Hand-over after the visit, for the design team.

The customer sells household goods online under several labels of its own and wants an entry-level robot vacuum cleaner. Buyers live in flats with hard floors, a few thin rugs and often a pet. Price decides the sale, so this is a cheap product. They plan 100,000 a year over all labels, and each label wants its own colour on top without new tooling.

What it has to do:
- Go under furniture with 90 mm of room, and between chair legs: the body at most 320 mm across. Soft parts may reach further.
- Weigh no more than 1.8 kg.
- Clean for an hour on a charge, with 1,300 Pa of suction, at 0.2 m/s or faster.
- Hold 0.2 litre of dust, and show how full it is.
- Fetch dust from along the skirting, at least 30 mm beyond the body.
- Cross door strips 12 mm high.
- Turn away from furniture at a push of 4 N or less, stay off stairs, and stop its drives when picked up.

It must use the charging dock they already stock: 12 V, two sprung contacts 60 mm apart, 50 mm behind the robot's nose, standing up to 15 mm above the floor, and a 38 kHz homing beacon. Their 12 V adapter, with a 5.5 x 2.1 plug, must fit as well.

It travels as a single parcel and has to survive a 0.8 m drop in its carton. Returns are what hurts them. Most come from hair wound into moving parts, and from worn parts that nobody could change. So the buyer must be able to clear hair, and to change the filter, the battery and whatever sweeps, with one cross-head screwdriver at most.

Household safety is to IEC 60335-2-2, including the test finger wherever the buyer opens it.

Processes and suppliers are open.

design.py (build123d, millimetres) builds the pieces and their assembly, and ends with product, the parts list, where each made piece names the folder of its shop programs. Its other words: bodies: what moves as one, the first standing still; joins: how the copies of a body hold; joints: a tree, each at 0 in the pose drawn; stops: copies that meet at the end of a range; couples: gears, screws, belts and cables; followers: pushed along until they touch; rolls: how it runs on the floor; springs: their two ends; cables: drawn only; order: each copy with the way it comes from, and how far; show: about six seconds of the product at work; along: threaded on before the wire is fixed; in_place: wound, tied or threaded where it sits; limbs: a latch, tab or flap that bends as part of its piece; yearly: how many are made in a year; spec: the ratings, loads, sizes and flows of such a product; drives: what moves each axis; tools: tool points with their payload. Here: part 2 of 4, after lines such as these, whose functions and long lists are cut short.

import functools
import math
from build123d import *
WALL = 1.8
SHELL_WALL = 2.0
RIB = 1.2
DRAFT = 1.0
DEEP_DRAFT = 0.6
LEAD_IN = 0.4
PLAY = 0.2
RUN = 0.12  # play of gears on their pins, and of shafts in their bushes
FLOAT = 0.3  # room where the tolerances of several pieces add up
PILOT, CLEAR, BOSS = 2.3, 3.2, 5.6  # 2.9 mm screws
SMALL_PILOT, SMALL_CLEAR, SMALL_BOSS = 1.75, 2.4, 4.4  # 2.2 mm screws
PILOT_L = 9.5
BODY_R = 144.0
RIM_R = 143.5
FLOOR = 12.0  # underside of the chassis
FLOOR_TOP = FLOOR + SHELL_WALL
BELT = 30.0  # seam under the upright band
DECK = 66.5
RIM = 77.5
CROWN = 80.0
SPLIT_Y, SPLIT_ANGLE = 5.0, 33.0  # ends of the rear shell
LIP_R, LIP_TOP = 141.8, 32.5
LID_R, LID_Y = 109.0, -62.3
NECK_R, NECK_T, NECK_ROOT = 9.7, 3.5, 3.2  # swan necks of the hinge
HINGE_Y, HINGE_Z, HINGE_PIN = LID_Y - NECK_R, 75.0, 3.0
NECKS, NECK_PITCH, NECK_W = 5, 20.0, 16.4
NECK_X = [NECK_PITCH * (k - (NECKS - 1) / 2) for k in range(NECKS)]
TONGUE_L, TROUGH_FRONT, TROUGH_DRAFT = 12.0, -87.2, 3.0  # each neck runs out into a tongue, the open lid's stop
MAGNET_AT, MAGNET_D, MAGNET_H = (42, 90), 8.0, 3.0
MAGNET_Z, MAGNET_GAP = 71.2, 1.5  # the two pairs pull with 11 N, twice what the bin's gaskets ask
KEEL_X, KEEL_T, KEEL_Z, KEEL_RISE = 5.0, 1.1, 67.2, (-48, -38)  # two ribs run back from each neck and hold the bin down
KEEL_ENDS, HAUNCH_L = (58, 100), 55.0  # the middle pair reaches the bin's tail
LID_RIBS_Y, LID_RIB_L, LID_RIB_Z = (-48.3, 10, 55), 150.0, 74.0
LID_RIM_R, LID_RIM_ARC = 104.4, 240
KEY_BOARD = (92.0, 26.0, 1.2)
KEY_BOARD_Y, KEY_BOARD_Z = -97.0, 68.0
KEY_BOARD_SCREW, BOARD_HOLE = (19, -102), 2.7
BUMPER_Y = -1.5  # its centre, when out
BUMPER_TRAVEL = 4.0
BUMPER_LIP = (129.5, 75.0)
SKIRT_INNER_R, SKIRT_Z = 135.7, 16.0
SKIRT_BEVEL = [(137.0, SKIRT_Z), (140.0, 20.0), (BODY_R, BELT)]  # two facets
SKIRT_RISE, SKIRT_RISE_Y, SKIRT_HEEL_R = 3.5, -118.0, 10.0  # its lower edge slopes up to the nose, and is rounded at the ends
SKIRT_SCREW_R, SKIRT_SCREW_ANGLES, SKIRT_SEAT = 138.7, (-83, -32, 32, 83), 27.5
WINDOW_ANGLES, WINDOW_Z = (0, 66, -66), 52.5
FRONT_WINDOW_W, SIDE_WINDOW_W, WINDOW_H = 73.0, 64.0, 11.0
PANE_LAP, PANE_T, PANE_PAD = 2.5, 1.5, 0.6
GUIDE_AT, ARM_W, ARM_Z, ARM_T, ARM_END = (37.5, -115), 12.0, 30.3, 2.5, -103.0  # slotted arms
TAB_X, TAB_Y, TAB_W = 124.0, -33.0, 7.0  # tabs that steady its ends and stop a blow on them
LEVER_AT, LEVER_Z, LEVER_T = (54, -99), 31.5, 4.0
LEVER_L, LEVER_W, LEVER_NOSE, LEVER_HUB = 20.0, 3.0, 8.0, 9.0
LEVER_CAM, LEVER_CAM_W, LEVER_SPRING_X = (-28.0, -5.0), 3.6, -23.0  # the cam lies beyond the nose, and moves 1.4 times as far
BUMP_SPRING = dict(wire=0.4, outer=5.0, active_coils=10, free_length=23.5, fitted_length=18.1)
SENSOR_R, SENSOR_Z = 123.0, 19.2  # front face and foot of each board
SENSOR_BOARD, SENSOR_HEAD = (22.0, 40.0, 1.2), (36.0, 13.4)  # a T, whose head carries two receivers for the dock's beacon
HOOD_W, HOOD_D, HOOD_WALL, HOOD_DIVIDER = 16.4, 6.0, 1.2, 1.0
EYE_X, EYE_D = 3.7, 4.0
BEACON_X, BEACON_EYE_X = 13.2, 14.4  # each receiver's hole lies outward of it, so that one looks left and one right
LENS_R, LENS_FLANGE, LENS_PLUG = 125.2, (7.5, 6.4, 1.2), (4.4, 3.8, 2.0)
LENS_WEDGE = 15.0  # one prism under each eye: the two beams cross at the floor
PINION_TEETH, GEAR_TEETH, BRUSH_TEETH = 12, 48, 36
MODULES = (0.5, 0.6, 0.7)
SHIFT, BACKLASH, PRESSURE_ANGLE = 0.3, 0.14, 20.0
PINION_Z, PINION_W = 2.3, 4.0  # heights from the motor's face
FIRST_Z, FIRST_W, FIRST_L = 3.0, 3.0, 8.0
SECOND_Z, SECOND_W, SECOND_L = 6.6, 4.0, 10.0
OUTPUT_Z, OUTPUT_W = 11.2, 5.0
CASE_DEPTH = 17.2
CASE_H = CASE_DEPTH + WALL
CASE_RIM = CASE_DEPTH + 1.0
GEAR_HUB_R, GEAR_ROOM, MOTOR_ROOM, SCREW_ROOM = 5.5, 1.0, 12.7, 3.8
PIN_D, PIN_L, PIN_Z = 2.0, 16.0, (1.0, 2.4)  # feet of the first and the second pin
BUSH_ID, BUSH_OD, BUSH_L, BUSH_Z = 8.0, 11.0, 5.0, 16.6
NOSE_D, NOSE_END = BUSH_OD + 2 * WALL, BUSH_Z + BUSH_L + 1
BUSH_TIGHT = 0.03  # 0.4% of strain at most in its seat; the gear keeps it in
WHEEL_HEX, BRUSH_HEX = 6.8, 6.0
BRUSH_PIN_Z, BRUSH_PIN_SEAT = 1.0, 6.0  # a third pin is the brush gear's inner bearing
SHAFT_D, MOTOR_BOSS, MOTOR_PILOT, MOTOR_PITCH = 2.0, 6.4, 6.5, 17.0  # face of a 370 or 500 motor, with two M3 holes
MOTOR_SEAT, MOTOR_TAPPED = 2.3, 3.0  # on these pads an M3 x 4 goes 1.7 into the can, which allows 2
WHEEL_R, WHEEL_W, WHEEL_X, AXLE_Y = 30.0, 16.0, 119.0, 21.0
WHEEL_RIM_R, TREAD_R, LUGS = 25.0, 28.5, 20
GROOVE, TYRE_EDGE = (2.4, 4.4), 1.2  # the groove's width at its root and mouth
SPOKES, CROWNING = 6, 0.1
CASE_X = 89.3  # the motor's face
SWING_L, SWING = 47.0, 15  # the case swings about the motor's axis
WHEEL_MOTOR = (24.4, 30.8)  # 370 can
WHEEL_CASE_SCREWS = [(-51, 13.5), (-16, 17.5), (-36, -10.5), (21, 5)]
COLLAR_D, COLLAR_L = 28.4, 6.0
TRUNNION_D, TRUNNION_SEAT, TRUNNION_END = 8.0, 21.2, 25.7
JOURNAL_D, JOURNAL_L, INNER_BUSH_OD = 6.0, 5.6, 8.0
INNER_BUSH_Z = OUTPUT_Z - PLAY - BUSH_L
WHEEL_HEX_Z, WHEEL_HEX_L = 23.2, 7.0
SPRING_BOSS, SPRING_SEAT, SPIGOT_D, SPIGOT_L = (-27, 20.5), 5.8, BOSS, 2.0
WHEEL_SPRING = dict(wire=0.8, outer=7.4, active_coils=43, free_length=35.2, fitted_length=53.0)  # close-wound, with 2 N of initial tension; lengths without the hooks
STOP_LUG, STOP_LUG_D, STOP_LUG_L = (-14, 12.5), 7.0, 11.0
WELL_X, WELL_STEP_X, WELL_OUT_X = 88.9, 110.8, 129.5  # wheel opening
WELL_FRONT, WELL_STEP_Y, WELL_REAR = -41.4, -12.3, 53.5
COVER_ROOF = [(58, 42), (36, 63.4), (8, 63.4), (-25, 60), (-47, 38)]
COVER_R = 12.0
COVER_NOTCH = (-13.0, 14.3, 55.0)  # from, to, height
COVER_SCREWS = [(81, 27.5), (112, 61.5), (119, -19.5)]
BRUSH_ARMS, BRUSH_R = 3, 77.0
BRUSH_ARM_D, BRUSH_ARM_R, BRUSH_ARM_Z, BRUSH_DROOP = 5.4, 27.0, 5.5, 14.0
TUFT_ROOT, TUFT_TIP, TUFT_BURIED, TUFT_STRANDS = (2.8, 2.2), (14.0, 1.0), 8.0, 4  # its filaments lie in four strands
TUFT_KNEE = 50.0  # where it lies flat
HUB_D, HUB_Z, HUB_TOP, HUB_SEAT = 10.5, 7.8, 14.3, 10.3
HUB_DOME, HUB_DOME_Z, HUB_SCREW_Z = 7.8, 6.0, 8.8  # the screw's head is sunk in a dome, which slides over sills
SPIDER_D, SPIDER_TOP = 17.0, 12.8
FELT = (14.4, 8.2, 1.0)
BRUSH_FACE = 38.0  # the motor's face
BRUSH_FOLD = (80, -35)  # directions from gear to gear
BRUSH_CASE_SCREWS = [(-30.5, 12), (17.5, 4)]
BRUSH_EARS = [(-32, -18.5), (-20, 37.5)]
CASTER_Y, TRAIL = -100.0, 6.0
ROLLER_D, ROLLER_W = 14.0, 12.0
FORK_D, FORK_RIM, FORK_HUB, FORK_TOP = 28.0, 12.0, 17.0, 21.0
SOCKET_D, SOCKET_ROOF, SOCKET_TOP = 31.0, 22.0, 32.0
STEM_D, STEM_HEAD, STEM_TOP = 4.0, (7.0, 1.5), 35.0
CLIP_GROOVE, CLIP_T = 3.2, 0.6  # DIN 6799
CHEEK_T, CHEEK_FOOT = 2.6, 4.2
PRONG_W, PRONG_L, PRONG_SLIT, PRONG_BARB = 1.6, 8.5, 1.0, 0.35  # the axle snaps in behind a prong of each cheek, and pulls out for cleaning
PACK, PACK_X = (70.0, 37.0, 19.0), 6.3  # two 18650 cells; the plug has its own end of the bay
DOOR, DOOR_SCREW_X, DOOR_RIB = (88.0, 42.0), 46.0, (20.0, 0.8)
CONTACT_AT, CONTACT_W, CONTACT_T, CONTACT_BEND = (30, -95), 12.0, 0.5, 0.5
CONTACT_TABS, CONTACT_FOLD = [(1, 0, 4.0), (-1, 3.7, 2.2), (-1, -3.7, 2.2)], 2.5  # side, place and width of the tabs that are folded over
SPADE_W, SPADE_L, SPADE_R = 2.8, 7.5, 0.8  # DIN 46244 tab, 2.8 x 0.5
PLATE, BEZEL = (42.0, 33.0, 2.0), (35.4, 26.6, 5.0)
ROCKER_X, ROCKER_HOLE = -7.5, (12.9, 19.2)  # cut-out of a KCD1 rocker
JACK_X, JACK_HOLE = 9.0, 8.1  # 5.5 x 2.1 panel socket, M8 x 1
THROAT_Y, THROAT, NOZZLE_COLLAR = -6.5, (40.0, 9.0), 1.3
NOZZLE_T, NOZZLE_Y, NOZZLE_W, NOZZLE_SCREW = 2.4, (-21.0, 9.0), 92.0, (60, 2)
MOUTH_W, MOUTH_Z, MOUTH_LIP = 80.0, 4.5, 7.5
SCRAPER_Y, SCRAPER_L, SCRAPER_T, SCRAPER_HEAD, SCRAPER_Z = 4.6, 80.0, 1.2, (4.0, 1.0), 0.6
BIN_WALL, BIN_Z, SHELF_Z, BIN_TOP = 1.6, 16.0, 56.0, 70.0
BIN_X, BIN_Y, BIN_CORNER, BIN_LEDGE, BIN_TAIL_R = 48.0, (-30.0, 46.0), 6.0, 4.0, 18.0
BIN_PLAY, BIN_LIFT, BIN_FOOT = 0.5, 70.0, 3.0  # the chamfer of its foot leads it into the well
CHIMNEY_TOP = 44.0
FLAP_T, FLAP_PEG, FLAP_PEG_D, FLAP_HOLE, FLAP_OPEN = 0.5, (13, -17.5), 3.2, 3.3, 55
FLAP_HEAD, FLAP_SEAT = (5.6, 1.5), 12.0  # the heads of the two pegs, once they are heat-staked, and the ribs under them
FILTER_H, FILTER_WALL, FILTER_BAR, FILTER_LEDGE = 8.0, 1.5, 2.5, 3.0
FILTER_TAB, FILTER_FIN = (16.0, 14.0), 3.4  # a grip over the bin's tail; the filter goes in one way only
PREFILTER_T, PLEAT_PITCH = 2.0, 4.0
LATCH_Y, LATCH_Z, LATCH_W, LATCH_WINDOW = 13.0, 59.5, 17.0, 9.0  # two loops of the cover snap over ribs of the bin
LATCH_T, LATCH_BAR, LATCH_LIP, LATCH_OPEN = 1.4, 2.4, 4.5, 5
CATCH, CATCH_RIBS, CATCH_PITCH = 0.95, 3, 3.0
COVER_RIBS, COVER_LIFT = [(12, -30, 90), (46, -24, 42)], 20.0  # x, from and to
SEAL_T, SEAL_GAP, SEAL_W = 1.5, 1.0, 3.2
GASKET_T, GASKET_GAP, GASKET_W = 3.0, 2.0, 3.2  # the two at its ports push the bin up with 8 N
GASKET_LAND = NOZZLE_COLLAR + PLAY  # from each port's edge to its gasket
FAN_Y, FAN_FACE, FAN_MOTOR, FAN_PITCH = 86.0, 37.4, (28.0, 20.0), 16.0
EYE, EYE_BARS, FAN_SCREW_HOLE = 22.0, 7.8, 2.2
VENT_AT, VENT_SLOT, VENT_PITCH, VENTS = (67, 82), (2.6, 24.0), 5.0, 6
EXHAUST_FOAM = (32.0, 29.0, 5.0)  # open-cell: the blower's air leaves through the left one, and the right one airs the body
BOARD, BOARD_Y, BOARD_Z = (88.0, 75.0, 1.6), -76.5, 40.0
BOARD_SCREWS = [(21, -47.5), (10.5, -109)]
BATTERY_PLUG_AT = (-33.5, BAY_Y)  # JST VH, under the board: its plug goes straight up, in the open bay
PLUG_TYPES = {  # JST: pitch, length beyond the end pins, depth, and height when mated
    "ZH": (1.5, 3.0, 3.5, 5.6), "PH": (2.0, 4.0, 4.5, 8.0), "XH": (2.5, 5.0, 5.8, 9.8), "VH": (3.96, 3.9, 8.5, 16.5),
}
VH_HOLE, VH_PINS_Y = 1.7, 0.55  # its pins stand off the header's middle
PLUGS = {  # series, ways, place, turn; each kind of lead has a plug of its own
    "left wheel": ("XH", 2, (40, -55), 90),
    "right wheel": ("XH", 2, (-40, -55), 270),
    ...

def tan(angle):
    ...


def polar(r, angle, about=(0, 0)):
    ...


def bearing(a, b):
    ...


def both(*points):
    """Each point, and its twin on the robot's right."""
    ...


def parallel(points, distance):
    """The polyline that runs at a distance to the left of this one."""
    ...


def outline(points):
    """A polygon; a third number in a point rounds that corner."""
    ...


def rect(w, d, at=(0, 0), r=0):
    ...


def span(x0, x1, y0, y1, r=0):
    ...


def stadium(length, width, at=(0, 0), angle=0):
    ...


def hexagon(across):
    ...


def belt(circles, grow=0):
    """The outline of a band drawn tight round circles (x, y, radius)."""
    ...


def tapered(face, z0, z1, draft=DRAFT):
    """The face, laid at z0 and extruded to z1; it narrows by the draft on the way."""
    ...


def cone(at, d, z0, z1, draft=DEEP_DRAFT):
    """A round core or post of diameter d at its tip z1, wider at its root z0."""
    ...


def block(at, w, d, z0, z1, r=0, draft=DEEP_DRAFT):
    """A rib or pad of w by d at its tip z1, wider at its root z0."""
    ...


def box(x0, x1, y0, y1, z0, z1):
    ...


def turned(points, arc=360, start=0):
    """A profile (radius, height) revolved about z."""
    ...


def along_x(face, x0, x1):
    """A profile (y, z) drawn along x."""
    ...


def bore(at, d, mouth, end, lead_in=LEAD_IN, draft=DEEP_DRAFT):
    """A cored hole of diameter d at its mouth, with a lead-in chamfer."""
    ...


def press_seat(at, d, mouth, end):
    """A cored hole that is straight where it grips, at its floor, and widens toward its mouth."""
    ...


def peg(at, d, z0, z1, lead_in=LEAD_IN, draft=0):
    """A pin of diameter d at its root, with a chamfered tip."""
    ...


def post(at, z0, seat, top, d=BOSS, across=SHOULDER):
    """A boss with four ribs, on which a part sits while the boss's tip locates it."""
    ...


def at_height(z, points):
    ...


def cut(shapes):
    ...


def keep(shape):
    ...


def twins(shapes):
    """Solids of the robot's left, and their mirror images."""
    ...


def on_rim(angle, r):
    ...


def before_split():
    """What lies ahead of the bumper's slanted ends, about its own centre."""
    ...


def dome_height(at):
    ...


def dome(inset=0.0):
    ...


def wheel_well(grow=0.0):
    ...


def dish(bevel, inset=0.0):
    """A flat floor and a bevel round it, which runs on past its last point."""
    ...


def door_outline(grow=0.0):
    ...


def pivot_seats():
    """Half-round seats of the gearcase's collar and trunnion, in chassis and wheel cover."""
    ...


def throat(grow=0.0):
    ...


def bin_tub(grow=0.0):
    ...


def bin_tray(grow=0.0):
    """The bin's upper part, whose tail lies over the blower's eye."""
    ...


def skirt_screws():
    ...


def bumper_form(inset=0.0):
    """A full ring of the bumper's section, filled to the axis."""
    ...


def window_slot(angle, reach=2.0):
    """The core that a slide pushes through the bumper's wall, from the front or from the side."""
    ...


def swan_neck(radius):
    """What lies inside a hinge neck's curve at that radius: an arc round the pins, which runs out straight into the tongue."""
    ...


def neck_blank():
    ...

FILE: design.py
def make_lid():
    bin_top, magnet = BIN_TOP + SEAL_GAP + BIN_WALL, MAGNET_Z + MAGNET_GAP
    # One swan neck, with its tongue and the strut that carries the pins
    strut = outline([(HINGE_Y + y, HINGE_Z + z) for y, z in ((-2.4, 1.4), (0.1, 1.4), (0.25, -NECK_R - 1), (-2.55, -NECK_R - 1))])
    with BuildPart() as neck:
        add(swan_neck(NECK_R + NECK_T))
        cut([swan_neck(NECK_R), box(-NECK_W, NECK_W, TROUGH_FRONT - TONGUE_L, HINGE_Y, DECK - FLOAT, CROWN + NECK_R)])
        add(along_x(strut, -NECK_W, NECK_W))
        keep(neck_blank())
    bar = along_x(disc(HINGE_PIN, (HINGE_Y, HINGE_Z)), NECK_X[0], NECK_X[-1])
    hinge_pins = bar.cut(*[Pos(x, 0) * neck_blank() for x in NECK_X]).solids()
    # Ribs and magnet cups
    keel = outline([(LID_Y + 1, CROWN), (LID_Y + 1, KEEL_Z), (KEEL_RISE[0], KEEL_Z), (KEEL_RISE[1], bin_top + 0.1), (LID_R, bin_top + 0.1), (LID_R, CROWN)])
    keels = [(x + way * KEEL_X, KEEL_ENDS[x == 0]) for x in NECK_X for way in (1, -1)]
    with BuildPart() as under:
        add([block((x, end - LID_R), KEEL_T, 2 * LID_R, CROWN + 1, DECK) for x, end in keels])
        keep(along_x(keel, -LID_R, LID_R))
        rim = [(LID_RIM_R + s * (RIB / 2 + lean), z) for s, lean, z in ((-1, 0.1, CROWN), (-1, 0, LID_RIB_Z), (1, 0, LID_RIB_Z), (1, 0.1, CROWN))]
        add(turned(rim, LID_RIM_ARC, 90 - LID_RIM_ARC / 2))
        add([block((0, y), LID_RIB_L, RIB, CROWN, LID_RIB_Z) for y in LID_RIBS_Y])
        add([cone(at, MAGNET_D + 3, CROWN, magnet) for at in both(MAGNET_AT)])
        # A web joins the necks' roots, and the wall thickens toward it
        add(block((0, LID_Y + NECK_ROOT / 2 + FLOAT), NECK_X[-1] - NECK_X[0], NECK_ROOT - 1.2, CROWN, HINGE_Z - NECK_R / 2))
        under_edge = dome_height((NECK_X[-1], LID_Y)) - SHELL_WALL
        haunch = outline([(LID_Y + 1, CROWN), (LID_Y + 1, under_edge - 0.8), (LID_Y + HAUNCH_L, CROWN - SHELL_WALL + 0.1), (LID_Y + HAUNCH_L, CROWN)])
        add(along_x(haunch, -NECKS * NECK_PITCH / 2, NECKS * NECK_PITCH / 2))
        keep(dome(SHELL_WALL / 2))
    with BuildPart() as part:
        with BuildSketch(Plane.XY.offset(DECK)):
            Circle(LID_R)
            add(span(-BODY_R, BODY_R, LID_Y, BODY_R), mode=Mode.INTERSECT)
        extrude(amount=CROWN - DECK + 1)
        keep(dome())
        cut(dome(SHELL_WALL))
        add([*under.solids(), *hinge_pins, *[Pos(x, 0) * neck.solid() for x in NECK_X]])
        cut([bore(at, MAGNET_D + PLAY, magnet, magnet + MAGNET_H, draft=0) for at in both(MAGNET_AT)])
    return part.part


# ======== Bumper


def make_bumper():
    # Bosses for the skirt's screws
    with BuildPart() as bosses:
        for angle, at in zip(SKIRT_SCREW_ANGLES, skirt_screws()):
            add([cone(at, SMALL_BOSS - 0.2, RIM, BELT, 0.5), on_rim(angle, SKIRT_SCREW_R + 2.5) * block((0, 0), 2, 3, RIM, BELT, draft=0.5)])
        keep(bumper_form(SHELL_WALL / 2))
    with BuildPart() as part:
        add(bumper_form())
        cut([bumper_form(SHELL_WALL), cone((0, 0), 2 * BUMPER_LIP[0], 0, CROWN, 0)])
        keep(tapered(before_split(), BELT, CROWN, DEEP_DRAFT))
        add(bosses.part)
        cut([bore(at, SMALL_PILOT, BELT, BELT + 9) for at in skirt_screws()])
        cut([window_slot(a) for a in WINDOW_ANGLES])
    return part.part


def skirt_arms(z0, z1):
    """The left slotted arm and steadying tab, which reach into the body."""
    plans = span(GUIDE_AT[0] - ARM_W / 2, GUIDE_AT[0] + ARM_W / 2, -BODY_R, ARM_END - BUMPER_Y, 1.5), rect(30, TAB_W, (TAB_X + 15, TAB_Y - BUMPER_Y), 1.5)
    return [tapered(plan, z0, z1, 0) for plan in plans]


def skirt_side():
    """What lies above the skirt's lower edge, as seen from the side."""
    foot, nose = SKIRT_Z - 0.01, SKIRT_Z + (BODY_R + SKIRT_RISE_Y) * tan(SKIRT_RISE)
    side = outline([(-BODY_R - 1, nose), (SKIRT_RISE_Y, foot), (-6, foot, SKIRT_HEEL_R), (SPLIT_Y, DECK / 2), (SPLIT_Y, DECK), (-BODY_R - 1, DECK)])
    return along_x(side, -2 * BODY_R, 2 * BODY_R)


def make_bumper_skirt():
    inner = SKIRT_INNER_R
    section = [
        (inner, SKIRT_Z), *SKIRT_BEVEL, (LIP_R, BELT), (LIP_R, BELT + 1.6), (LIP_R - LEAD_IN, BELT + 2), (LIP_R - 1.3, BELT + 2),
        (LIP_R - 1.4, BELT - 3.5), (inner + 2.6, SKIRT_Z + 5), (inner + 1.5, SKIRT_Z + 5), (inner + 1.4, BELT), (inner - 0.15, BELT),
    ]
    x, y = GUIDE_AT[0], GUIDE_AT[1] - BUMPER_Y
    # Slotted arm and tab
    with BuildPart() as arms:
        add(skirt_arms(BELT, ARM_Z + ARM_T))
        keep(cone((0, 0), 2 * (inner + 1.4), BELT, CROWN, 0))
        cut(cone((0, 0), 2 * (inner - 0.15), BELT, ARM_Z, 0))
        cut(tapered(stadium(BOSS + PLAY + BUMPER_TRAVEL + FLOAT, BOSS + 2 * PLAY, (x, y - (BUMPER_TRAVEL - FLOAT) / 2), 90), BELT - 1, CROWN, 0))
    with BuildPart() as part:
        add(turned(section, 200, 170))
        keep(tapered(before_split(), BELT + 3, SKIRT_Z - 1, DEEP_DRAFT))
        cut([cone(at, 9, BELT, CROWN, 0) for at in skirt_screws()])
        add([cone(at, SMALL_BOSS + 2.2, SKIRT_Z, BELT) & dish(SKIRT_BEVEL, 0.5) - cone((0, 0), 2 * inner + 1, 0, CROWN, 0) for at in skirt_screws()])
        keep(skirt_side())
        add(twins(arms.solids()))
        cut([cone(at, SMALL_BOSS, SKIRT_Z - 1, SKIRT_SEAT) for at in skirt_screws()])
        with at_height(BELT, skirt_screws()):
            Hole(SMALL_CLEAR / 2)
    return part.part


def pane_surface(outward):
    """A cone that lies so far outside the inner face of the bumper's wall, in the window's coordinates."""
    r = lambda z: BODY_R - SHELL_WALL + outward - (z - BELT) * (BODY_R - RIM_R) / (RIM - BELT)
    return Rot(-90, 0, 0) * Pos(0, 0, -WINDOW_Z) * turned([(0, BELT), (r(BELT), BELT), (r(RIM), RIM), (0, RIM)])


def pane(width):
    with BuildPart() as part:
        with BuildSketch(Plane.XY.offset(BODY_R - 15)):
            RectangleRounded(width + 2 * PANE_LAP, WINDOW_H + 2 * PANE_LAP, 4)
        extrude(amount=15)
        keep(pane_surface(-0.02))
        add(tapered(stadium(width - 3, WINDOW_H - 0.8), BODY_R - 15, BODY_R, 0) & pane_surface(PANE_PAD))
        cut(pane_surface(-PANE_T))
    return part.part


def make_front_window():
    return pane(FRONT_WINDOW_W)


def make_side_window():
    return pane(SIDE_WINDOW_W)


def make_bumper_lever():
    with BuildPart() as part:
        with BuildSketch():
            Circle(LEVER_HUB / 2)
            add(span(LEVER_CAM[0], 0, -LEVER_W / 2, LEVER_W / 2))
            with Locations((-LEVER_L, 0)):
                Circle(LEVER_NOSE / 2)
            add(span(LEVER_CAM[0], -LEVER_L / 2, LEVER_W / 2, LEVER_NOSE), mode=Mode.SUBTRACT)
            add(span(LEVER_CAM[0] - LEVER_CAM_W / 2, LEVER_CAM[0] + LEVER_CAM_W / 2, LEVER_CAM[1], LEVER_W / 2, 0.5))
            Circle((BOSS + FLOAT) / 2, mode=Mode.SUBTRACT)
        extrude(amount=LEVER_T / 2, both=True)
        add(Plane.XZ * peg((LEVER_SPRING_X, 0), 3.6, 0, -LEVER_W / 2 - 3))
    return part.part


def coil(spring):
    with BuildPart() as part:
        with BuildSketch():
            Circle(spring["outer"] / 2)
            Circle(spring["outer"] / 2 - spring["wire"], mode=Mode.SUBTRACT)
        extrude(amount=spring["fitted_length"])
    return part.part


def make_lever_spring():
    return coil(BUMP_SPRING)


def make_wheel_spring():
    return coil(WHEEL_SPRING)


# ======== Sensors, boards and supply


def sensor_outline(stem):
    """A T with a stem of that width."""
    h, (w, head) = SENSOR_BOARD[1], SENSOR_HEAD
    half = [(stem / 2, 0), (stem / 2, h - head, 1), (w / 2, h - head, 1), (w / 2, h, 1)]
    return outline(half + [(-x, *rest) for x, *rest in reversed(half)])


def hood_rooms(depth):
    """The reflex sensors' chamber, open at its foot, and one for each beacon receiver."""
    top, (w, head) = SENSOR_BOARD[1] - HOOD_WALL, SENSOR_HEAD
    plans = [span(HOOD_WALL - HOOD_W / 2, HOOD_W / 2 - HOOD_WALL, -2, top, 1)]
    plans += [span(way * HOOD_W / 2, way * (w / 2 - HOOD_WALL), top + 2 * HOOD_WALL - head, top, 0.5) for way in (1, -1)]
    return [tapered(plan, 0, depth) for plan in plans]


def make_sensor_hood():
    (w, h, _), eye_y = SENSOR_BOARD, WINDOW_Z - SENSOR_Z
    with BuildPart() as part:
        add([tapered(sensor_outline(w), 0, HOOD_WALL), tapered(sensor_outline(HOOD_W), 0, HOOD_D)])
        cut(hood_rooms(HOOD_D - HOOD_WALL))
        add(block((0, h / 2 - PLAY), HOOD_DIVIDER, h - 3 * PLAY, HOOD_D - 1, 0))
        with at_height(HOOD_D, both((EYE_X, eye_y), (BEACON_EYE_X, eye_y))):
            Hole(EYE_D / 2, HOOD_WALL + 0.5)
    return part.part


def make_cliff_lens():
    """A prism, thick toward the other eye. Its flange reaches outward, so that it fits one way only."""
    (w, d, t), (plug_w, plug_d, plug_l) = LENS_FLANGE, LENS_PLUG
    inner = HOOD_DIVIDER / 2 + PLAY - EYE_X
    wedge = [(way * plug_w, -plug_l + (0.5 + way) * plug_w * tan(LENS_WEDGE)) for way in (-1, 1)]
    with BuildPart() as part:
        add(tapered(rect(plug_w, plug_d, r=0.5), 0, -plug_l - 1, 3))
        keep(Plane.XZ * tapered(outline([*wedge, (plug_w, t), (-plug_w, t)]), -d, d, 0))
        with BuildSketch():
            add(span(inner, inner + w, -d / 2, d / 2, 1))
        extrude(amount=t)
    return part.part


def make_sensor_board():
    with BuildPart() as part:
        with BuildSketch():
            add(sensor_outline(SENSOR_BOARD[0]))
        extrude(amount=SENSOR_BOARD[2])
    return part.part


def make_key_board():
    w, d, t = KEY_BOARD
    with BuildPart() as part:
        with BuildSketch():
            with Locations((0, KEY_BOARD_Y)):
                RectangleRounded(w, d, 2)
            with Locations(*both(KEY_BOARD_SCREW)):
                Circle(BOARD_HOLE / 2, mode=Mode.SUBTRACT)
        extrude(amount=t)
    return part.part


def make_main_board():
    w, d, t = BOARD
    with BuildPart() as part:
        with BuildSketch():
            with Locations((0, BOARD_Y)):
                RectangleRounded(w, d, 2)
            with Locations(*both(*BOARD_SCREWS)):
                Circle(BOARD_HOLE / 2, mode=Mode.SUBTRACT)
            # Holes of the three power headers
            for series, ways, at, turn in (PLUGS["blower"], PLUGS["switch plate"], ("VH", 3, BATTERY_PLUG_AT, 270)):
                with Locations(Pos(*at) * Rot(0, 0, turn) * Pos(0, VH_PINS_Y)), GridLocations(PLUG_TYPES[series][0], 0, ways, 1):
                    Circle(VH_HOLE / 2, mode=Mode.SUBTRACT)
        extrude(amount=t)
    return part.part


def make_battery_door():
    with BuildPart() as part:
        with BuildSketch():
            add(door_outline(-FLOAT))
            with Locations(*both((DOOR_SCREW_X, 0))):
                Circle(CLEAR / 2, mode=Mode.SUBTRACT)
        extrude(amount=SHELL_WALL)
        add([block(at, RIB, DOOR_RIB[0], SHELL_WALL, SHELL_WALL + DOOR_RIB[1]) for at in both((PACK[0] / 3, 0))])
    return part.part


def contact_leg(side, width, end):
    """A strip that leaves the pad on one side, bends up through the floor and runs on through the end points."""
    t, r = CONTACT_T, CONTACT_BEND
    with BuildPart() as part:
        with BuildSketch(Plane.YZ):
            with BuildLine():
                FilletPolyline((0, -t / 2), *[(side * y, z) for y, z in [(CONTACT_LEG_Y, -t / 2), *end]], radius=r + t / 2)
            trace(line_width=t)
        extrude(amount=width / 2, both=True)
    return part.part


CONTACT_LEG_Y = CONTACT_W / 2 + CONTACT_BEND + CONTACT_T / 2
CONTACT_TAB_Z = SHELL_WALL + CONTACT_T / 2 + CONTACT_FOLD + (math.pi / 2 - 1) * (CONTACT_BEND + CONTACT_T / 2)  # a tab's tip before it is folded


def dock_contact(folded):
    """A pad under the floor. Three tabs pass through it and are folded over, and a spade stands up for the lead."""
    t, r = CONTACT_T, CONTACT_BEND
    y, top, tip = CONTACT_LEG_Y, SHELL_WALL + t / 2, SHELL_WALL + SPADE_L
    reach = CONTACT_FOLD + r + t / 2
    tab = [(y, top), (y - reach, top)] if folded else [(y, CONTACT_TAB_Z)]
    with BuildPart() as part:
        add(contact_leg(-1, SPADE_W, [(y, tip)]))
        fillet(part.edges().filter_by(Axis.Y).group_by(Axis.Z)[-1], SPADE_R)
        add([Pos(x, 0) * contact_leg(side, width, tab) for side, x, width in CONTACT_TABS])
        with BuildSketch():
            RectangleRounded(CONTACT_W, CONTACT_W - 1, 1)
        extrude(amount=-t)
    return part.part


def make_dock_contact():
    return dock_contact(folded=True)


def make_switch_plate():
    with BuildPart() as part:
        with BuildSketch():
            RectangleRounded(*PLATE[:2], 1)
        extrude(amount=-PLATE[2])
        with BuildSketch():
            RectangleRounded(*BEZEL[:2], 1.5)
        extrude(amount=BEZEL[2], taper=DRAFT)
        cut(block((0, 0), BEZEL[0] - 3, BEZEL[1] - 3, BEZEL[2] + 1, 0, 0.6))
        with BuildSketch():
            with Locations((ROCKER_X, 0)):
                Rectangle(*ROCKER_HOLE)
            with Locations((JACK_X, 0)):
                Circle(JACK_HOLE / 2)
        extrude(amount=-PLATE[2], mode=Mode.SUBTRACT)
    return part.part

# ======== Gearboxes of wheels and brushes: z runs from the motor's face to the output


def tip_radius(module, teeth):
    return module * (teeth / 2 + 1 + (SHIFT if teeth == PINION_TEETH else -SHIFT))


def centres(stage, teeth=GEAR_TEETH):
    return MODULES[stage] * (PINION_TEETH + teeth) / 2


def teeth_outline(module, teeth):
    """Involute teeth, the first on +x; the pinion is shifted out and its wheel in."""
    shift = SHIFT if teeth == PINION_TEETH else -SHIFT
    pitch, tip = module * teeth / 2, tip_radius(module, teeth)
    base, root = pitch * math.cos(math.radians(PRESSURE_ANGLE)), tip - 2.25 * module
    involute = lambda r: math.tan(a := math.acos(min(base / r, 1))) - a
    thickness = module * (math.pi / 2 + 2 * shift * tan(PRESSURE_ANGLE)) - BACKLASH / 2
    half = lambda r: math.degrees(thickness / (2 * pitch) + involute(pitch) - involute(r))
    radii, edges = (root, (root + tip) / 2, tip), []
    for k in range(teeth):
        rise = [polar(r, 360 * k / teeth - half(r)) for r in radii]
        fall = [polar(r, 360 * k / teeth + half(r)) for r in reversed(radii)]
        edges += [Edge.make_three_point_arc(*rise), Edge.make_line(rise[-1], fall[0]), Edge.make_three_point_arc(*fall)]
        edges.append(Edge.make_line(fall[-1], polar(root, 360 * (k + 1) / teeth - half(root))))
    return Face(Wire(edges))


def wheel_train():
    """Places of the output, second gear, first gear and motor."""
    second, motor = (-centres(2), 0), (-SWING_L, 0)
    a, b, c = centres(1), centres(0), SWING_L - centres(2)
    return (0, 0), second, polar(a, 180 - math.degrees(math.acos((a * a + c * c - b * b) / (2 * a * c))), second), motor


def brush_train():
    second = (-centres(2, BRUSH_TEETH), 0)
    first = polar(centres(1), BRUSH_FOLD[0], second)
    return (0, 0), second, first, polar(centres(0), BRUSH_FOLD[1], first)


WHEEL_BOX = (wheel_train(), GEAR_TEETH, WHEEL_CASE_SCREWS)
BRUSH_BOX = (brush_train(), BRUSH_TEETH, BRUSH_CASE_SCREWS)


def case_outline(gearbox, grow=0.0):
    train, teeth, screws = gearbox
    rooms = [tip_radius(m, z) + GEAR_ROOM for m, z in zip(reversed(MODULES), (teeth, GEAR_TEETH, GEAR_TEETH))] + [MOTOR_ROOM]
    return belt([(*at, r) for at, r in zip(train, rooms)] + [(*at, SCREW_ROOM) for at in screws], grow)


def motor_turn(train):
    """The motor's two screws lie square to the first mesh."""
    return bearing(train[3], train[2]) + 90


def motor_screws(train):
    return [polar(way * MOTOR_PITCH / 2, motor_turn(train), train[3]) for way in (1, -1)]


def pin_seat(at, mouth, floor):
    """The blind hole in which one end of a gear pin is trapped."""
    return bore(at, PIN_D + 0.03 + 2 * abs(floor - mouth) * tan(DEEP_DRAFT), mouth, floor, 0.3)


def case_features(gearbox):
    """The tub that takes the motor, the gear pins and the lid's screws."""
    train, _, screws = gearbox
    _, second, first, motor = train
    seats = [(first, FIRST_Z - PLAY, PIN_Z[0]), (second, SECOND_Z - PLAY, PIN_Z[1])]
    add(tapered(case_outline(gearbox, WALL), CASE_RIM, 0, DEEP_DRAFT))
    cut([tapered(case_outline(gearbox), CASE_DEPTH, WALL, DEEP_DRAFT), tapered(case_outline(gearbox, WALL / 2), CASE_H, CASE_DEPTH)])
    add([cone(at, SMALL_BOSS, 1, top) for at, top, _ in seats] + [cone(at, SMALL_BOSS, 1, CASE_DEPTH) for at in screws])
    add([cone(at, 2 * CLEAR, 1, MOTOR_SEAT) for at in motor_screws(train)])
    cut([pin_seat(*seat) for seat in seats] + [bore(at, SMALL_PILOT, CASE_DEPTH, CASE_DEPTH - PILOT_L) for at in screws])
    with at_height(0, [motor]):
        Hole(MOTOR_PILOT / 2, WALL + 1)
    with at_height(0, motor_screws(train)):
        Hole(CLEAR / 2, WALL + 1)


def lid_features(gearbox):
    """The plate that lies in the tub's rebate, with the seat of the output bush, which the gear keeps against its shoulder."""
    (output, second, first, _), _, screws = gearbox
    seats = [(first, FIRST_Z + FIRST_L + PLAY, PIN_Z[0] + PIN_L + FLOAT), (second, SECOND_Z + SECOND_L + PLAY, PIN_Z[1] + PIN_L + FLOAT)]
    add(tapered(case_outline(gearbox, WALL / 2 - 0.1), CASE_DEPTH, CASE_H, 0))
    add([cone(at, SMALL_BOSS, CASE_DEPTH + 1, top) for at, top, _ in seats] + [cone(second, SMALL_BOSS - 0.4, CASE_H - 1, CASE_H + 0.8)])
    add([cone(output, NOSE_D, CASE_DEPTH + 1, z) for z in (BUSH_Z, NOSE_END)])
    cut([*[pin_seat(*seat) for seat in seats], press_seat(output, BUSH_OD - BUSH_TIGHT, BUSH_Z, BUSH_Z + BUSH_L)])
    with at_height(CASE_H, screws):
        Hole(SMALL_CLEAR / 2)
    with at_height(NOSE_END, [output]):
        Hole((BUSH_ID + 1) / 2)


def mirrored(piece):
    with BuildPart() as part:
        add(piece)
        mirror(about=Plane.YZ, mode=Mode.REPLACE)
    return part.part


@functools.cache
def make_left_wheel_case():
    output, _, _, motor = wheel_train()
    with BuildPart() as part:
        case_features(WHEEL_BOX)
        # Inner bearing of the wheel gear
        add(cone(output, INNER_BUSH_OD + 3.2, 1, OUTPUT_Z - PLAY))
        cut([press_seat(output, INNER_BUSH_OD - BUSH_TIGHT, OUTPUT_Z - PLAY, INNER_BUSH_Z), cone(output, JOURNAL_D + 0.6, OUTPUT_Z, WALL)])
        # Collar round the motor, on which the case swings
        add(cone(motor, COLLAR_D - 0.12, 0, -COLLAR_L) - bore(motor, WHEEL_MOTOR[0] + 0.4, -COLLAR_L, 0))
        # Boss for the spring's hook, and the lug that stops the swing and presses the lift switch
        add(post(SPRING_BOSS, 1, -SPRING_SEAT, -SPRING_SEAT - SPIGOT_L, SPIGOT_D, WHEEL_SPRING["outer"]))
        cut(bore(SPRING_BOSS, PILOT, -SPRING_SEAT - SPIGOT_L, 0.8))
        add(cone(STOP_LUG, STOP_LUG_D - 0.15, 0, -STOP_LUG_L) - cone(STOP_LUG, STOP_LUG_D - 3.2, -STOP_LUG_L - 1, 0))
    return part.part


@functools.cache
def make_left_wheel_case_lid():
    motor = wheel_train()[3]
    with BuildPart() as part:
        lid_features(WHEEL_BOX)
        add([cone(motor, TRUNNION_D + 3, CASE_H - 1, TRUNNION_SEAT), cone(motor, TRUNNION_D - 0.1, CASE_H - 1, TRUNNION_END)])
        cut(cone(motor, TRUNNION_D - 2 * WALL, CASE_DEPTH - 1, TRUNNION_END - WALL))
    return part.part


@functools.cache
def make_left_brush_case():
    middle = brush_train()[1]
    with BuildPart() as ears:
        add([tapered(belt([(*at, 5.2), (*middle, 8)]), CASE_RIM - WALL, CASE_RIM, 0) for at in BRUSH_EARS])
        cut(tapered(case_outline(BRUSH_BOX, WALL - 0.4), 0, CASE_H, 0))
        with at_height(CASE_RIM, BRUSH_EARS):
            Hole((BOSS + PLAY) / 2)
    with BuildPart() as part:
        case_features(BRUSH_BOX)
        add(ears.part)
        # Seat of the pin that the brush gear runs on
        add(cone((0, 0), SMALL_BOSS + 0.4, 1, BRUSH_PIN_SEAT))
        cut(bore((0, 0), PIN_D - 0.02, BRUSH_PIN_SEAT, BRUSH_PIN_Z, 0.3, 0))
    return part.part


@functools.cache
def make_left_brush_case_lid():
    with BuildPart() as part:
        lid_features(BRUSH_BOX)
    return part.part


def make_right_wheel_case():
    return mirrored(make_left_wheel_case())


def make_right_wheel_case_lid():
    return mirrored(make_left_wheel_case_lid())


def make_right_brush_case():
    return mirrored(make_left_brush_case())


def make_right_brush_case_lid():
    return mirrored(make_left_brush_case_lid())


def make_motor_pinion():
    with BuildPart() as part:
        with BuildSketch():
            add(teeth_outline(MODULES[0], PINION_TEETH))
        extrude(amount=PINION_W)
        cut(bore((0, 0), SHAFT_D - 0.05, 0, PINION_W, 0.3, 0))
    return part.part


def dished(module, teeth, z, depth):
    """A ring cored out of a gear's face, between hub and rim."""
    rim = tip_radius(module, teeth) - 2.25 * module - 1.5
    return turned([(GEAR_HUB_R, z), (rim, z), (rim - 0.3, z + depth), (GEAR_HUB_R + 0.3, z + depth)])


def compound_gear(stage, width, length):
    depth = (width - WALL) / 2
    with BuildPart() as part:
        with BuildSketch():
            add(teeth_outline(MODULES[stage], GEAR_TEETH))
        extrude(amount=width)
        with BuildSketch(Plane.XY.offset(width)):
            add(teeth_outline(MODULES[stage + 1], PINION_TEETH))
        extrude(amount=length - width)
        cut([dished(MODULES[stage], GEAR_TEETH, z, way * depth) for z, way in ((0, 1), (width, -1))])
        cut(bore((0, 0), PIN_D + RUN, 0, length, 0.3, 0))
    return part.part


def make_first_gear():
    return compound_gear(0, FIRST_W, FIRST_L)


def make_second_gear():
    return compound_gear(1, SECOND_W, SECOND_L)


def output_features(teeth, across, hex_z, hex_end, pilot_l):
    """An output gear with its straight journal, which ends in a hexagon and takes a screw."""
    face = OUTPUT_Z + OUTPUT_W
    add(tapered(teeth_outline(MODULES[2], teeth), OUTPUT_Z, face, 0))
    cut([dished(MODULES[2], teeth, z, way * (OUTPUT_W - SHELL_WALL) / 2) for z, way in ((OUTPUT_Z, 1), (face, -1))])
    add([cone((0, 0), BUSH_OD - 1, face, BUSH_Z - 0.1, 0), peg((0, 0), BUSH_ID - RUN, face, hex_z, 0.3)])
    add(tapered(hexagon(across), hex_z - 0.5, hex_end, DEEP_DRAFT) & peg((0, 0), across + 0.9, hex_z - 0.5, hex_end, 0.6))
    cut(bore((0, 0), PILOT, hex_end, hex_end - pilot_l))


def hex_socket(across, mouth, end):
    return [tapered(hexagon(across + RUN), mouth, end, DEEP_DRAFT), tapered(hexagon(across + 0.9), mouth, mouth + math.copysign(0.5, end - mouth), 45)]


def make_wheel_gear():
    """The wheel's screw reaches past the hexagon's root into the bush, as a steel core."""
    back = OUTPUT_Z - JOURNAL_L
    with BuildPart() as part:
        output_features(GEAR_TEETH, WHEEL_HEX, WHEEL_HEX_Z, WHEEL_HEX_Z + WHEEL_HEX_L, 12)
        add(peg((0, 0), JOURNAL_D - RUN, OUTPUT_Z, back))
        cut(cone((0, 0), 3.2, back - 1, BUSH_Z))
    return part.part


def make_brush_gear():
    """It runs in the bush and on a pin, whose end takes the thrust."""
    with BuildPart() as part:
        output_features(BRUSH_TEETH, BRUSH_HEX, BRUSH_FACE - HUB_TOP, BRUSH_FACE - HUB_SEAT, 9)
        cut(bore((0, 0), PIN_D + RUN, OUTPUT_Z, BRUSH_PIN_Z + PIN_L + 0.1, 0.3, 0))
    return part.part


# ======== Drive wheel

WHEEL_Z = WHEEL_X - CASE_X  # its middle, from the motor's face
WHEEL_WEB = WHEEL_HEX_Z + WHEEL_HEX_L


def make_wheel():
    z0, z1, r = WHEEL_Z - WHEEL_W / 2, WHEEL_Z + WHEEL_W / 2, WHEEL_RIM_R
    hub, web = WHEEL_HEX / 2 + 2.3, WHEEL_WEB + SHELL_WALL
    spoke = block(((hub + r) / 2 - 0.5, 0), r - hub - PLAY, RIB, WHEEL_WEB + 1, WHEEL_HEX_Z + 2)
    with BuildPart() as part:
        with BuildSketch(Plane.XZ):
            Polygon(
                (0, WHEEL_HEX_Z), (hub, WHEEL_HEX_Z), (hub + 0.15, WHEEL_WEB), (r - 2, WHEEL_WEB), (r - WALL, z0), (r - CROWNING, z0),
                (r, WHEEL_Z), (r - CROWNING, z1), (r - WALL, z1), (r - 2, web), (0, web), align=None,
            )
        revolve(axis=Axis.Z)
        with PolarLocations(0, SPOKES):
            add(spoke)
        cut(hex_socket(WHEEL_HEX, WHEEL_HEX_Z, WHEEL_WEB))
        Hole(CLEAR / 2)
    return part.part


def make_tyre():
    z0, z1, r, edge = WHEEL_Z - WHEEL_W / 2, WHEEL_Z + WHEEL_W / 2, WHEEL_RIM_R, TYRE_EDGE
    half = [(TREAD_R, GROOVE[0] / 2), (WHEEL_R + 1, GROOVE[1] / 2)]
    groove = outline([(x, -y) for x, y in half] + half[::-1])
    with BuildPart() as part:
        with BuildSketch(Plane.XZ):
            Polygon(
                (r - CROWNING, z0), (WHEEL_R - edge, z0), (WHEEL_R, z0 + edge), (WHEEL_R, z1 - edge), (WHEEL_R - edge, z1), (r - CROWNING, z1), (r, WHEEL_Z),
                align=None,
            )
        revolve(axis=Axis.Z)
        # Two rows of lugs, half a pitch apart
        for z, start in ((z0, 180 / LUGS), (WHEEL_Z, 0)):
            with BuildSketch(Plane.XY.offset(z)):
                with PolarLocations(0, LUGS, start):
                    add(groove)
            extrude(amount=WHEEL_W / 2, mode=Mode.SUBTRACT)
    return part.part


def cover_form(inset=0.0):
    roof = parallel([(y, z, COVER_R - inset) for y, z in COVER_ROOF], inset)
    side = outline([(roof[0][0], BELT - 1), roof[0][:2], *roof[1:-1], roof[-1][:2], (roof[-1][0], BELT - 1)])
    return tapered(wheel_well(WALL + 2 * PLAY - inset), BELT, DECK, DEEP_DRAFT) & along_x(side, WELL_X - 5, WELL_OUT_X + 5)


def cover_notch():
    y0, y1, top = COVER_NOTCH
    return block((WELL_X - 1.5, (y0 + y1) / 2), 5, y1 - y0, BELT - 1, top)


@functools.cache
def make_left_wheel_cover():
    # It keeps dust out, closes the pivot seats and carries the upper stop
    (x0, y0), (x1, y1), (x2, y2) = COVER_SCREWS
    ears = [
        span(x0 - 5, WELL_X, COVER_NOTCH[1] + 0.6, y0 + 5.5, 2),
        span(x1 - 6, x1 + 6, WELL_REAR - 3, y1 + 5, 3),
        span(WELL_STEP_X - 2, x2 + 5, y2 - 5, WELL_STEP_Y + 2, 3),
    ]
    case = Plane.YZ * Pos(AXLE_Y, WHEEL_R) * tapered(case_outline(WHEEL_BOX, WALL), WELL_X - 5, WELL_OUT_X, 0)
    with BuildPart() as part:
        add(cover_form())
        with BuildSketch(Plane.XY.offset(BELT)):
            add(ears)
        extrude(amount=WALL)
        cut(cover_form(WALL))
        add((block((WELL_X + 9, AXLE_Y), 20, RIB + 0.3, DECK, WHEEL_R + 15) & cover_form(WALL / 2)) - case)
        cut([cover_notch(), *pivot_seats()])
        with at_height(BELT, COVER_SCREWS):
            Hole((BOSS + PLAY) / 2, WALL + 1)
    return part.part


def make_right_wheel_cover():
    return mirrored(make_left_wheel_cover())


# ======== Side brush, with z from the floor


def arm_height(r):
    return BRUSH_ARM_Z + (BRUSH_ARM_R - r) * tan(BRUSH_DROOP)


def make_tuft():
    """A bundle of nylon filaments that bends onto the floor and fans out."""
    (w0, t0), (w1, t1) = TUFT_ROOT, TUFT_TIP
    start, neck = BRUSH_ARM_R - TUFT_BURIED, BRUSH_ARM_R + 1
    width = lambda r: w0 + (w1 - w0) * (r - neck) / (BRUSH_R - neck)
    with BuildPart() as part:
        with BuildSketch(Plane.XZ):
            with BuildLine():
                for way, knee, tip in ((1, t1 + 0.9, t1), (-1, 0.3, 0)):
                    root = Line((start, arm_height(start) + way * t0 / 2), (neck, arm_height(neck) + way * t0 / 2))
                    TangentArc(root @ 1, (TUFT_KNEE, knee), tangent=root % 1)
                    Line((TUFT_KNEE, knee), (BRUSH_R, tip))
                Line((start, arm_height(start) + t0 / 2), (start, arm_height(start) - t0 / 2))
                Line((BRUSH_R, t1), (BRUSH_R, 0))
            make_face()
        extrude(amount=w1, both=True)
        half = [(start, w0 / 2), (neck, w0 / 2), (BRUSH_R, w1 / 2)]
        keep(tapered(outline([(r, -y) for r, y in half] + half[::-1]), -1, FLOOR, 0))
        fork = TUFT_KNEE + 2
        for k in range(1, TUFT_STRANDS):
            f = k / TUFT_STRANDS - 0.5
            cut(tapered(outline([(fork, f * width(fork)), (BRUSH_R + 1, f * w1 - 0.2), (BRUSH_R + 1, f * w1 + 0.2)]), -1, FLOOR, 0))
    return part.part


def hub_outside():
    """The hub, with its dome and three keys that the arms are moulded round."""
    keys = [Rot(0, 0, (k + 0.5) * 360 / BRUSH_ARMS) * tapered(rect(3, 2, (HUB_D / 2, 0)), HUB_Z, HUB_Z + 3, 0) for k in range(BRUSH_ARMS)]
    cap = turned([(0, HUB_DOME_Z), (HUB_DOME / 2, HUB_DOME_Z, 0.8), (HUB_D / 2, HUB_Z), (0, HUB_Z)])
    return cone((0, 0), HUB_D, HUB_Z, HUB_TOP).fuse(cap, *keys)


def make_brush_hub():
    # Keyed into the arms, and driven by the gear's hexagon
    with BuildPart() as part:
        add(hub_outside())
        cut([*hex_socket(BRUSH_HEX, HUB_TOP, HUB_SEAT), cone((0, 0), BOSS + PLAY, HUB_DOME_Z - 1, HUB_SCREW_Z)])
        Hole(CLEAR / 2)
    return part.part


def arm_turns():
    return [Rot(0, 0, 360 * k / BRUSH_ARMS) for k in range(BRUSH_ARMS)]


def make_brush_arms():
    root = HUB_D / 2 + 1.5
    axis = Plane((root, 0, arm_height(root)), x_dir=(0, 1, 0), z_dir=(1, 0, -tan(BRUSH_DROOP)))
    arm = Solid.make_cylinder(BRUSH_ARM_D / 2, BRUSH_ARM_R, axis) & box(0, BRUSH_ARM_R, -5, 5, 0, SPIDER_TOP - 0.2)
    with BuildPart() as part:
        add(turned([(0, HUB_Z), (SPIDER_D / 2 - 1, HUB_Z), (SPIDER_D / 2, HUB_Z + 1), (SPIDER_D / 2 - 0.1, SPIDER_TOP), (0, SPIDER_TOP)]))
        with PolarLocations(0, BRUSH_ARMS):
            add(arm)
        cut([hub_outside(), *[turn * make_tuft() for turn in arm_turns()]])
    return part.part


def flat(outer, thickness, hole=None, z=0.0):
    """A piece that is cut from sheet."""
    with BuildPart() as part:
        with BuildSketch(Plane.XY.offset(z)):
            add(outer)
            if hole:
                add(hole, mode=Mode.SUBTRACT)
        extrude(amount=thickness)
    return part.part


def disc(d, at=(0, 0)):
    return Pos(*at) * Face(Wire.make_circle(d / 2))


def make_felt_washer():
    return flat(disc(FELT[0]), FELT[2], disc(FELT[1]))


# ======== Caster, with z from the floor

CHEEK_X = ROLLER_W / 2 + PLAY


def about_axle(points):
    return outline([(TRAIL + y, ROLLER_D / 2 + z, *r) for y, z, *r in points])


BARB_Y = PRONG_BARB - PIN_D / 2  # from the axle
AXLE_SEAT = PIN_D + 0.04


def prong_slit():
    """It frees the prong, and ends in the barb's slope under the axle."""
    slope = lambda y: (y, -y - AXLE_SEAT / math.sqrt(2))
    front = BARB_Y - PRONG_SLIT
    return about_axle([slope(front), slope(BARB_Y), (BARB_Y, PRONG_L), (front, PRONG_L)])


def make_caster_fork():
    r, seat = FORK_D / 2, AXLE_SEAT / 2
    front, foot, top = BARB_Y - PRONG_SLIT - PRONG_W, CHEEK_FOOT - ROLLER_D / 2, FORK_TOP - ROLLER_D / 2
    cheek = along_x(about_axle([(front, foot, 0.6), (3.2, foot, 1.5), (7, top), (front - PLAY, top)]), 0, r)
    # The axle's seat is rigid, open below and shut at its ends
    way_in = about_axle([(BARB_Y, 0), (BARB_Y, -seat), (BARB_Y - 1.1, foot - PLAY), (seat + 0.5, foot - PLAY), (seat, foot + 1), (seat, 0)])
    ends = PIN_L / 2 + 0.1
    with BuildPart() as part:
        add(turned([(0, FORK_TOP), (r - 0.2, FORK_TOP, 1.5), (r, FORK_RIM), (r - 1.6, FORK_RIM), (r - 1.8, FORK_TOP - WALL), (0, FORK_TOP - WALL)]))
        add(cone((0, 0), STEM_HEAD[0] + 0.6, FORK_TOP - 1, FORK_HUB))
        add(twins([block((CHEEK_X + PLAY + CHEEK_T / 2, 0), CHEEK_T, FORK_D, FORK_TOP - 1, 0) & cheek & cone((0, 0), FORK_D - 2, 0, FORK_TOP, 0)]))
        cut(bore((0, 0), STEM_D - 0.06, FORK_HUB, FORK_TOP, 0.3, 0))
        cut([along_x(way_in, -ends, ends), along_x(disc(AXLE_SEAT, (TRAIL, ROLLER_D / 2)), -ends, ends)])
        cut(twins([along_x(prong_slit(), CHEEK_X - 1, FORK_D)]))
    return part.part


def make_caster_roller():
    r, w = ROLLER_D / 2, ROLLER_W / 2
    with BuildPart() as part:
        with BuildSketch(Plane.XZ):
            with BuildLine():
                ThreePointArc((r - 1, -w), (r, 0), (r - 1, w))
                Polyline((r - 1, w), (0, w), (0, -w), (r - 1, -w))
            make_face()
        revolve(axis=Axis.Z)
        cut([turned([(2.5, way * w), (r - 2.4, way * w), (r - 2.6, way), (2.7, way)]) for way in (1, -1)])
        cut(bore((0, 0), PIN_D + PLAY, -w, w, 0.3, 0))
    return part.part


def make_caster_stem():
    (head_d, head_h), r, groove = STEM_HEAD, STEM_D / 2, SOCKET_TOP + 0.1
    with BuildPart() as part:
        add(turned([
            (0, FORK_HUB - head_h), (head_d / 2, FORK_HUB - head_h, 0.4), (head_d / 2, FORK_HUB), (r, FORK_HUB), (r, groove), (CLIP_GROOVE / 2, groove),
            (CLIP_GROOVE / 2, groove + CLIP_T + 0.05), (r, groove + CLIP_T + 0.05), (r, STEM_TOP - LEAD_IN), (r - LEAD_IN, STEM_TOP), (0, STEM_TOP),
        ]))
    return part.part


# ======== Air path


def mouth(grow=0.0):
    """The funnel under the throat, wide at the front."""
    front, rear = NOZZLE_Y[0] + 5, THROAT_Y + THROAT[1] / 2 - 1.5
    return belt([(x, y, 2.5) for x, y in both((MOUTH_W / 2 - 2.5, front), (THROAT[0] / 2, rear))], grow)


def make_nozzle():
    under = FLOOR - NOZZLE_T
    with BuildPart() as part:
        with BuildSketch(Plane.XY.offset(under)):
            add(span(-NOZZLE_W / 2, NOZZLE_W / 2, *NOZZLE_Y, 4))
            add(stadium(2 * NOZZLE_SCREW[0] + 10, 10, (0, NOZZLE_SCREW[1])))
        extrude(amount=NOZZLE_T)
        add(tapered(mouth(WALL), under, MOUTH_Z, 2) - tapered(mouth(PLAY), MOUTH_Z, under, 2))
        cut(block((0, NOZZLE_Y[0]), MOUTH_W - 6, 8, 0, MOUTH_LIP, draft=2))
        add(tapered(throat(NOZZLE_COLLAR), FLOOR, FLOOR_TOP - PLAY))
        cut(tapered(throat(), FLOOR_TOP, under))
        # Stepped slot for the scraper
        for width, depth in ((SCRAPER_T + 0.1, NOZZLE_T), (SCRAPER_HEAD[0] + PLAY, SCRAPER_HEAD[1])):
            with BuildSketch(Plane.XY.offset(FLOOR)):
                with Locations((0, SCRAPER_Y)):
                    Rectangle(SCRAPER_L + PLAY, width)
            extrude(amount=-depth, mode=Mode.SUBTRACT)
        with at_height(FLOOR, both(NOZZLE_SCREW)):
            Hole(CLEAR / 2)
    return part.part


def scraper_section():
    (w, h), t = SCRAPER_HEAD, SCRAPER_T
    half = [(0.3, SCRAPER_Z), (t / 2, SCRAPER_Z + 3), (t / 2, FLOOR - h), (w / 2, FLOOR - h), (w / 2, FLOOR)]
    return half + [(-y, z) for y, z in reversed(half)]


def make_scraper():
    with BuildPart() as part:
        with BuildSketch(Plane.YZ):
            Polygon(*scraper_section(), align=None)
        extrude(amount=SCRAPER_L / 2, both=True)
    return part.part


def bin_form(inset=0.0):
    """Tub, chamfered foot and tray, less the chimney that the dirt rises in."""
    knee = BIN_Z + BIN_FOOT + inset * tan(22.5)
    foot = bin_tub(-inset - (SHELF_Z + inset - knee) * tan(DRAFT))
    with BuildPart() as part:
        add([tapered(bin_tray(-inset), BIN_TOP, SHELF_Z + inset), tapered(bin_tub(-inset), SHELF_Z + inset, knee), tapered(foot, knee, BIN_Z + inset, 45)])
        cut(tapered(throat(inset), BIN_Z, CHIMNEY_TOP))
    return part.part


def dust_bin(staked):
    (head_d, head_h), sheet = FLAP_HEAD, CHIMNEY_TOP + FLAP_T
    head = turned([(0, sheet), (head_d / 2, sheet), (head_d / 2, sheet + head_h, 1), (0, sheet + head_h)])
    tip = sheet if staked else sheet + head.volume / (math.pi * FLAP_PEG_D**2 / 4)
    catch = block((BIN_X + BIN_LEDGE, 0), 2 * CATCH, RIB, BIN_TOP, LATCH_Z + 0.05)
    with BuildPart() as part:
        add(bin_form())
        cut(bin_form(BIN_WALL))
        # Posts and pegs of the flap
        add([s for at in both(FLAP_PEG) for s in post(at, BIN_Z + 1, CHIMNEY_TOP, CHIMNEY_TOP, FLAP_PEG_D, FLAP_SEAT)])
        add([cone(at, FLAP_PEG_D, CHIMNEY_TOP, tip, 0) for at in both(FLAP_PEG)])
        if staked:
            add([Pos(*at) * head for at in both(FLAP_PEG)])
        # Ribs that the cover's latches catch under
        add(twins([Pos(0, LATCH_Y + CATCH_PITCH * (k - (CATCH_RIBS - 1) / 2)) * catch for k in range(CATCH_RIBS)]))
        with at_height(SHELF_Z, [(0, FAN_Y)]):
            Hole(EYE / 2, BIN_WALL + 1)
    return part.part


def make_bin():
    return dust_bin(staked=True)


def latch():
    """The left loop: two sprung legs, a bar with a lead-in, and a lip for the thumb."""
    x, under, foot = BIN_X + BIN_LEDGE + PLAY, BIN_TOP + SEAL_GAP, LATCH_Z - LATCH_BAR
    top, lean = under + BIN_WALL, (under - foot) * tan(DEEP_DRAFT)
    side = outline([
        (x - 1, under), (x, under), (x + lean, LATCH_Z - LEAD_IN), (x + lean + 1, foot), (x + LATCH_LIP, foot, 0.5), (x + LATCH_LIP, foot + BIN_WALL, 0.5),
        (x + lean + LATCH_T, foot + BIN_WALL), (x + LATCH_T, top), (x - 1, top),
    ])
    loop = block((x, LATCH_Y), LATCH_W, LATCH_W, foot - 1, top + 1) - block((x, LATCH_Y), 2 * LATCH_W, LATCH_WINDOW, top + 2, LATCH_Z)
    return loop & Plane.XZ * tapered(side, -BIN_X, BIN_X, 0)


def latch_room():
    """The gap in the cover's skirt in which the left loop hangs."""
    return block((BIN_X + BIN_LEDGE + 0.1 + LATCH_LIP, LATCH_Y), 2 * LATCH_LIP, LATCH_W + 2 * RIB + PLAY, BIN_TOP + 4, LATCH_Z - 1.3)


def make_bin_cover():
    under, foot, inner = BIN_TOP + SEAL_GAP, DECK + 0.3, 2 * LEAD_IN
    with BuildPart() as part:
        add(tapered(bin_tray(inner + BIN_WALL), foot, under + BIN_WALL))
        cut(tapered(bin_tray(inner), foot, under))
        cut(twins([latch_room()]))
        add(twins([latch()]))
        # Ribs that stiffen it, and press the filter frame onto its seal
        add([block(at, RIB + 0.2, y1 - y0, under + 1, FILTER_Z + FILTER_H) for x, y0, y1 in COVER_RIBS for at in both((x, (y0 + y1) / 2))])
    return part.part


def make_cover_seal():
    return flat(bin_tray(), SEAL_T, bin_tray(-SEAL_W))


def make_flap():
    front = FLAP_PEG[1] - 5
    plan = span(-THROAT[0] / 2 - 1.5, THROAT[0] / 2 + 1.5, front, THROAT_Y + THROAT[1] / 2 + 1.5, 3)
    return flat(plan, FLAP_T, [disc(FLAP_HOLE, at) for at in both(FLAP_PEG)], CHIMNEY_TOP)


FILTER_Z = SHELF_Z + BIN_WALL + SEAL_GAP
FILTER_OUT = BIN_LEDGE - BIN_WALL - 0.5
FILTER_IN = FILTER_OUT - FILTER_WALL - 0.2


def make_filter_frame():
    """Open below: the pleats are glued under its grid, and the washable prefilter is tucked in behind the seal's edge."""
    middle, grid, rear = sum(BIN_Y) / 2, FILTER_H - RIB, BIN_Y[1] + FILTER_OUT
    tab_w, tab_l = FILTER_TAB
    with BuildPart() as part:
        add(tapered(bin_tub(FILTER_OUT), FILTER_H, 0, DEEP_DRAFT))
        cut(tapered(bin_tub(FILTER_OUT - FILTER_WALL), 0, grid, DEEP_DRAFT))
        with BuildSketch(Plane.XY.offset(grid)):
            add(bin_tub(-FILTER_LEDGE))
            with Locations((0, middle)):
                Rectangle(2 * BIN_X, FILTER_BAR, mode=Mode.SUBTRACT)
                with GridLocations(2 * BIN_X / 3, 0, 2, 1):
                    Rectangle(FILTER_BAR, 2 * BIN_X, mode=Mode.SUBTRACT)
        extrude(amount=RIB, mode=Mode.SUBTRACT)
        with BuildSketch(Plane.XY.offset(grid)):
            add(span(-tab_w / 2, tab_w / 2, rear - 4, rear + tab_l, 2))
        extrude(amount=RIB)
        add(block((0, rear + tab_l / 2 - 2), RIB, tab_l + 2, FILTER_H, FILTER_H + FILTER_FIN))
    return part.part


def make_filter_seal():
    return flat(bin_tub(FILTER_OUT - PLAY), SEAL_T, bin_tub(FILTER_OUT - PLAY - SEAL_W))


def make_prefilter():
    return flat(bin_tub(FILTER_IN), PREFILTER_T)


def make_inlet_gasket():
    return flat(throat(GASKET_LAND + GASKET_W), GASKET_T, throat(GASKET_LAND))


def make_outlet_gasket():
    return flat(disc(EYE + 2 * (GASKET_LAND + GASKET_W)), GASKET_T, disc(EYE + 2 * GASKET_LAND))


def make_exhaust_foam():
    return flat(rect(EXHAUST_FOAM[0] - PLAY, EXHAUST_FOAM[1] - PLAY, r=2), EXHAUST_FOAM[2])


def shaft_rim(grow=0.0):
    """The middle of the exhaust shaft's rim, about the blower's axis."""
    w, d, _ = EXHAUST_FOAM
    return rect(w + WALL + 2 * grow, d + WALL + 2 * grow, (VENT_AT[0], VENT_AT[1] - FAN_Y), 3 + grow)


def make_exhaust_gasket():
    return flat(shaft_rim(GASKET_W / 2), GASKET_T, shaft_rim(-GASKET_W / 2))
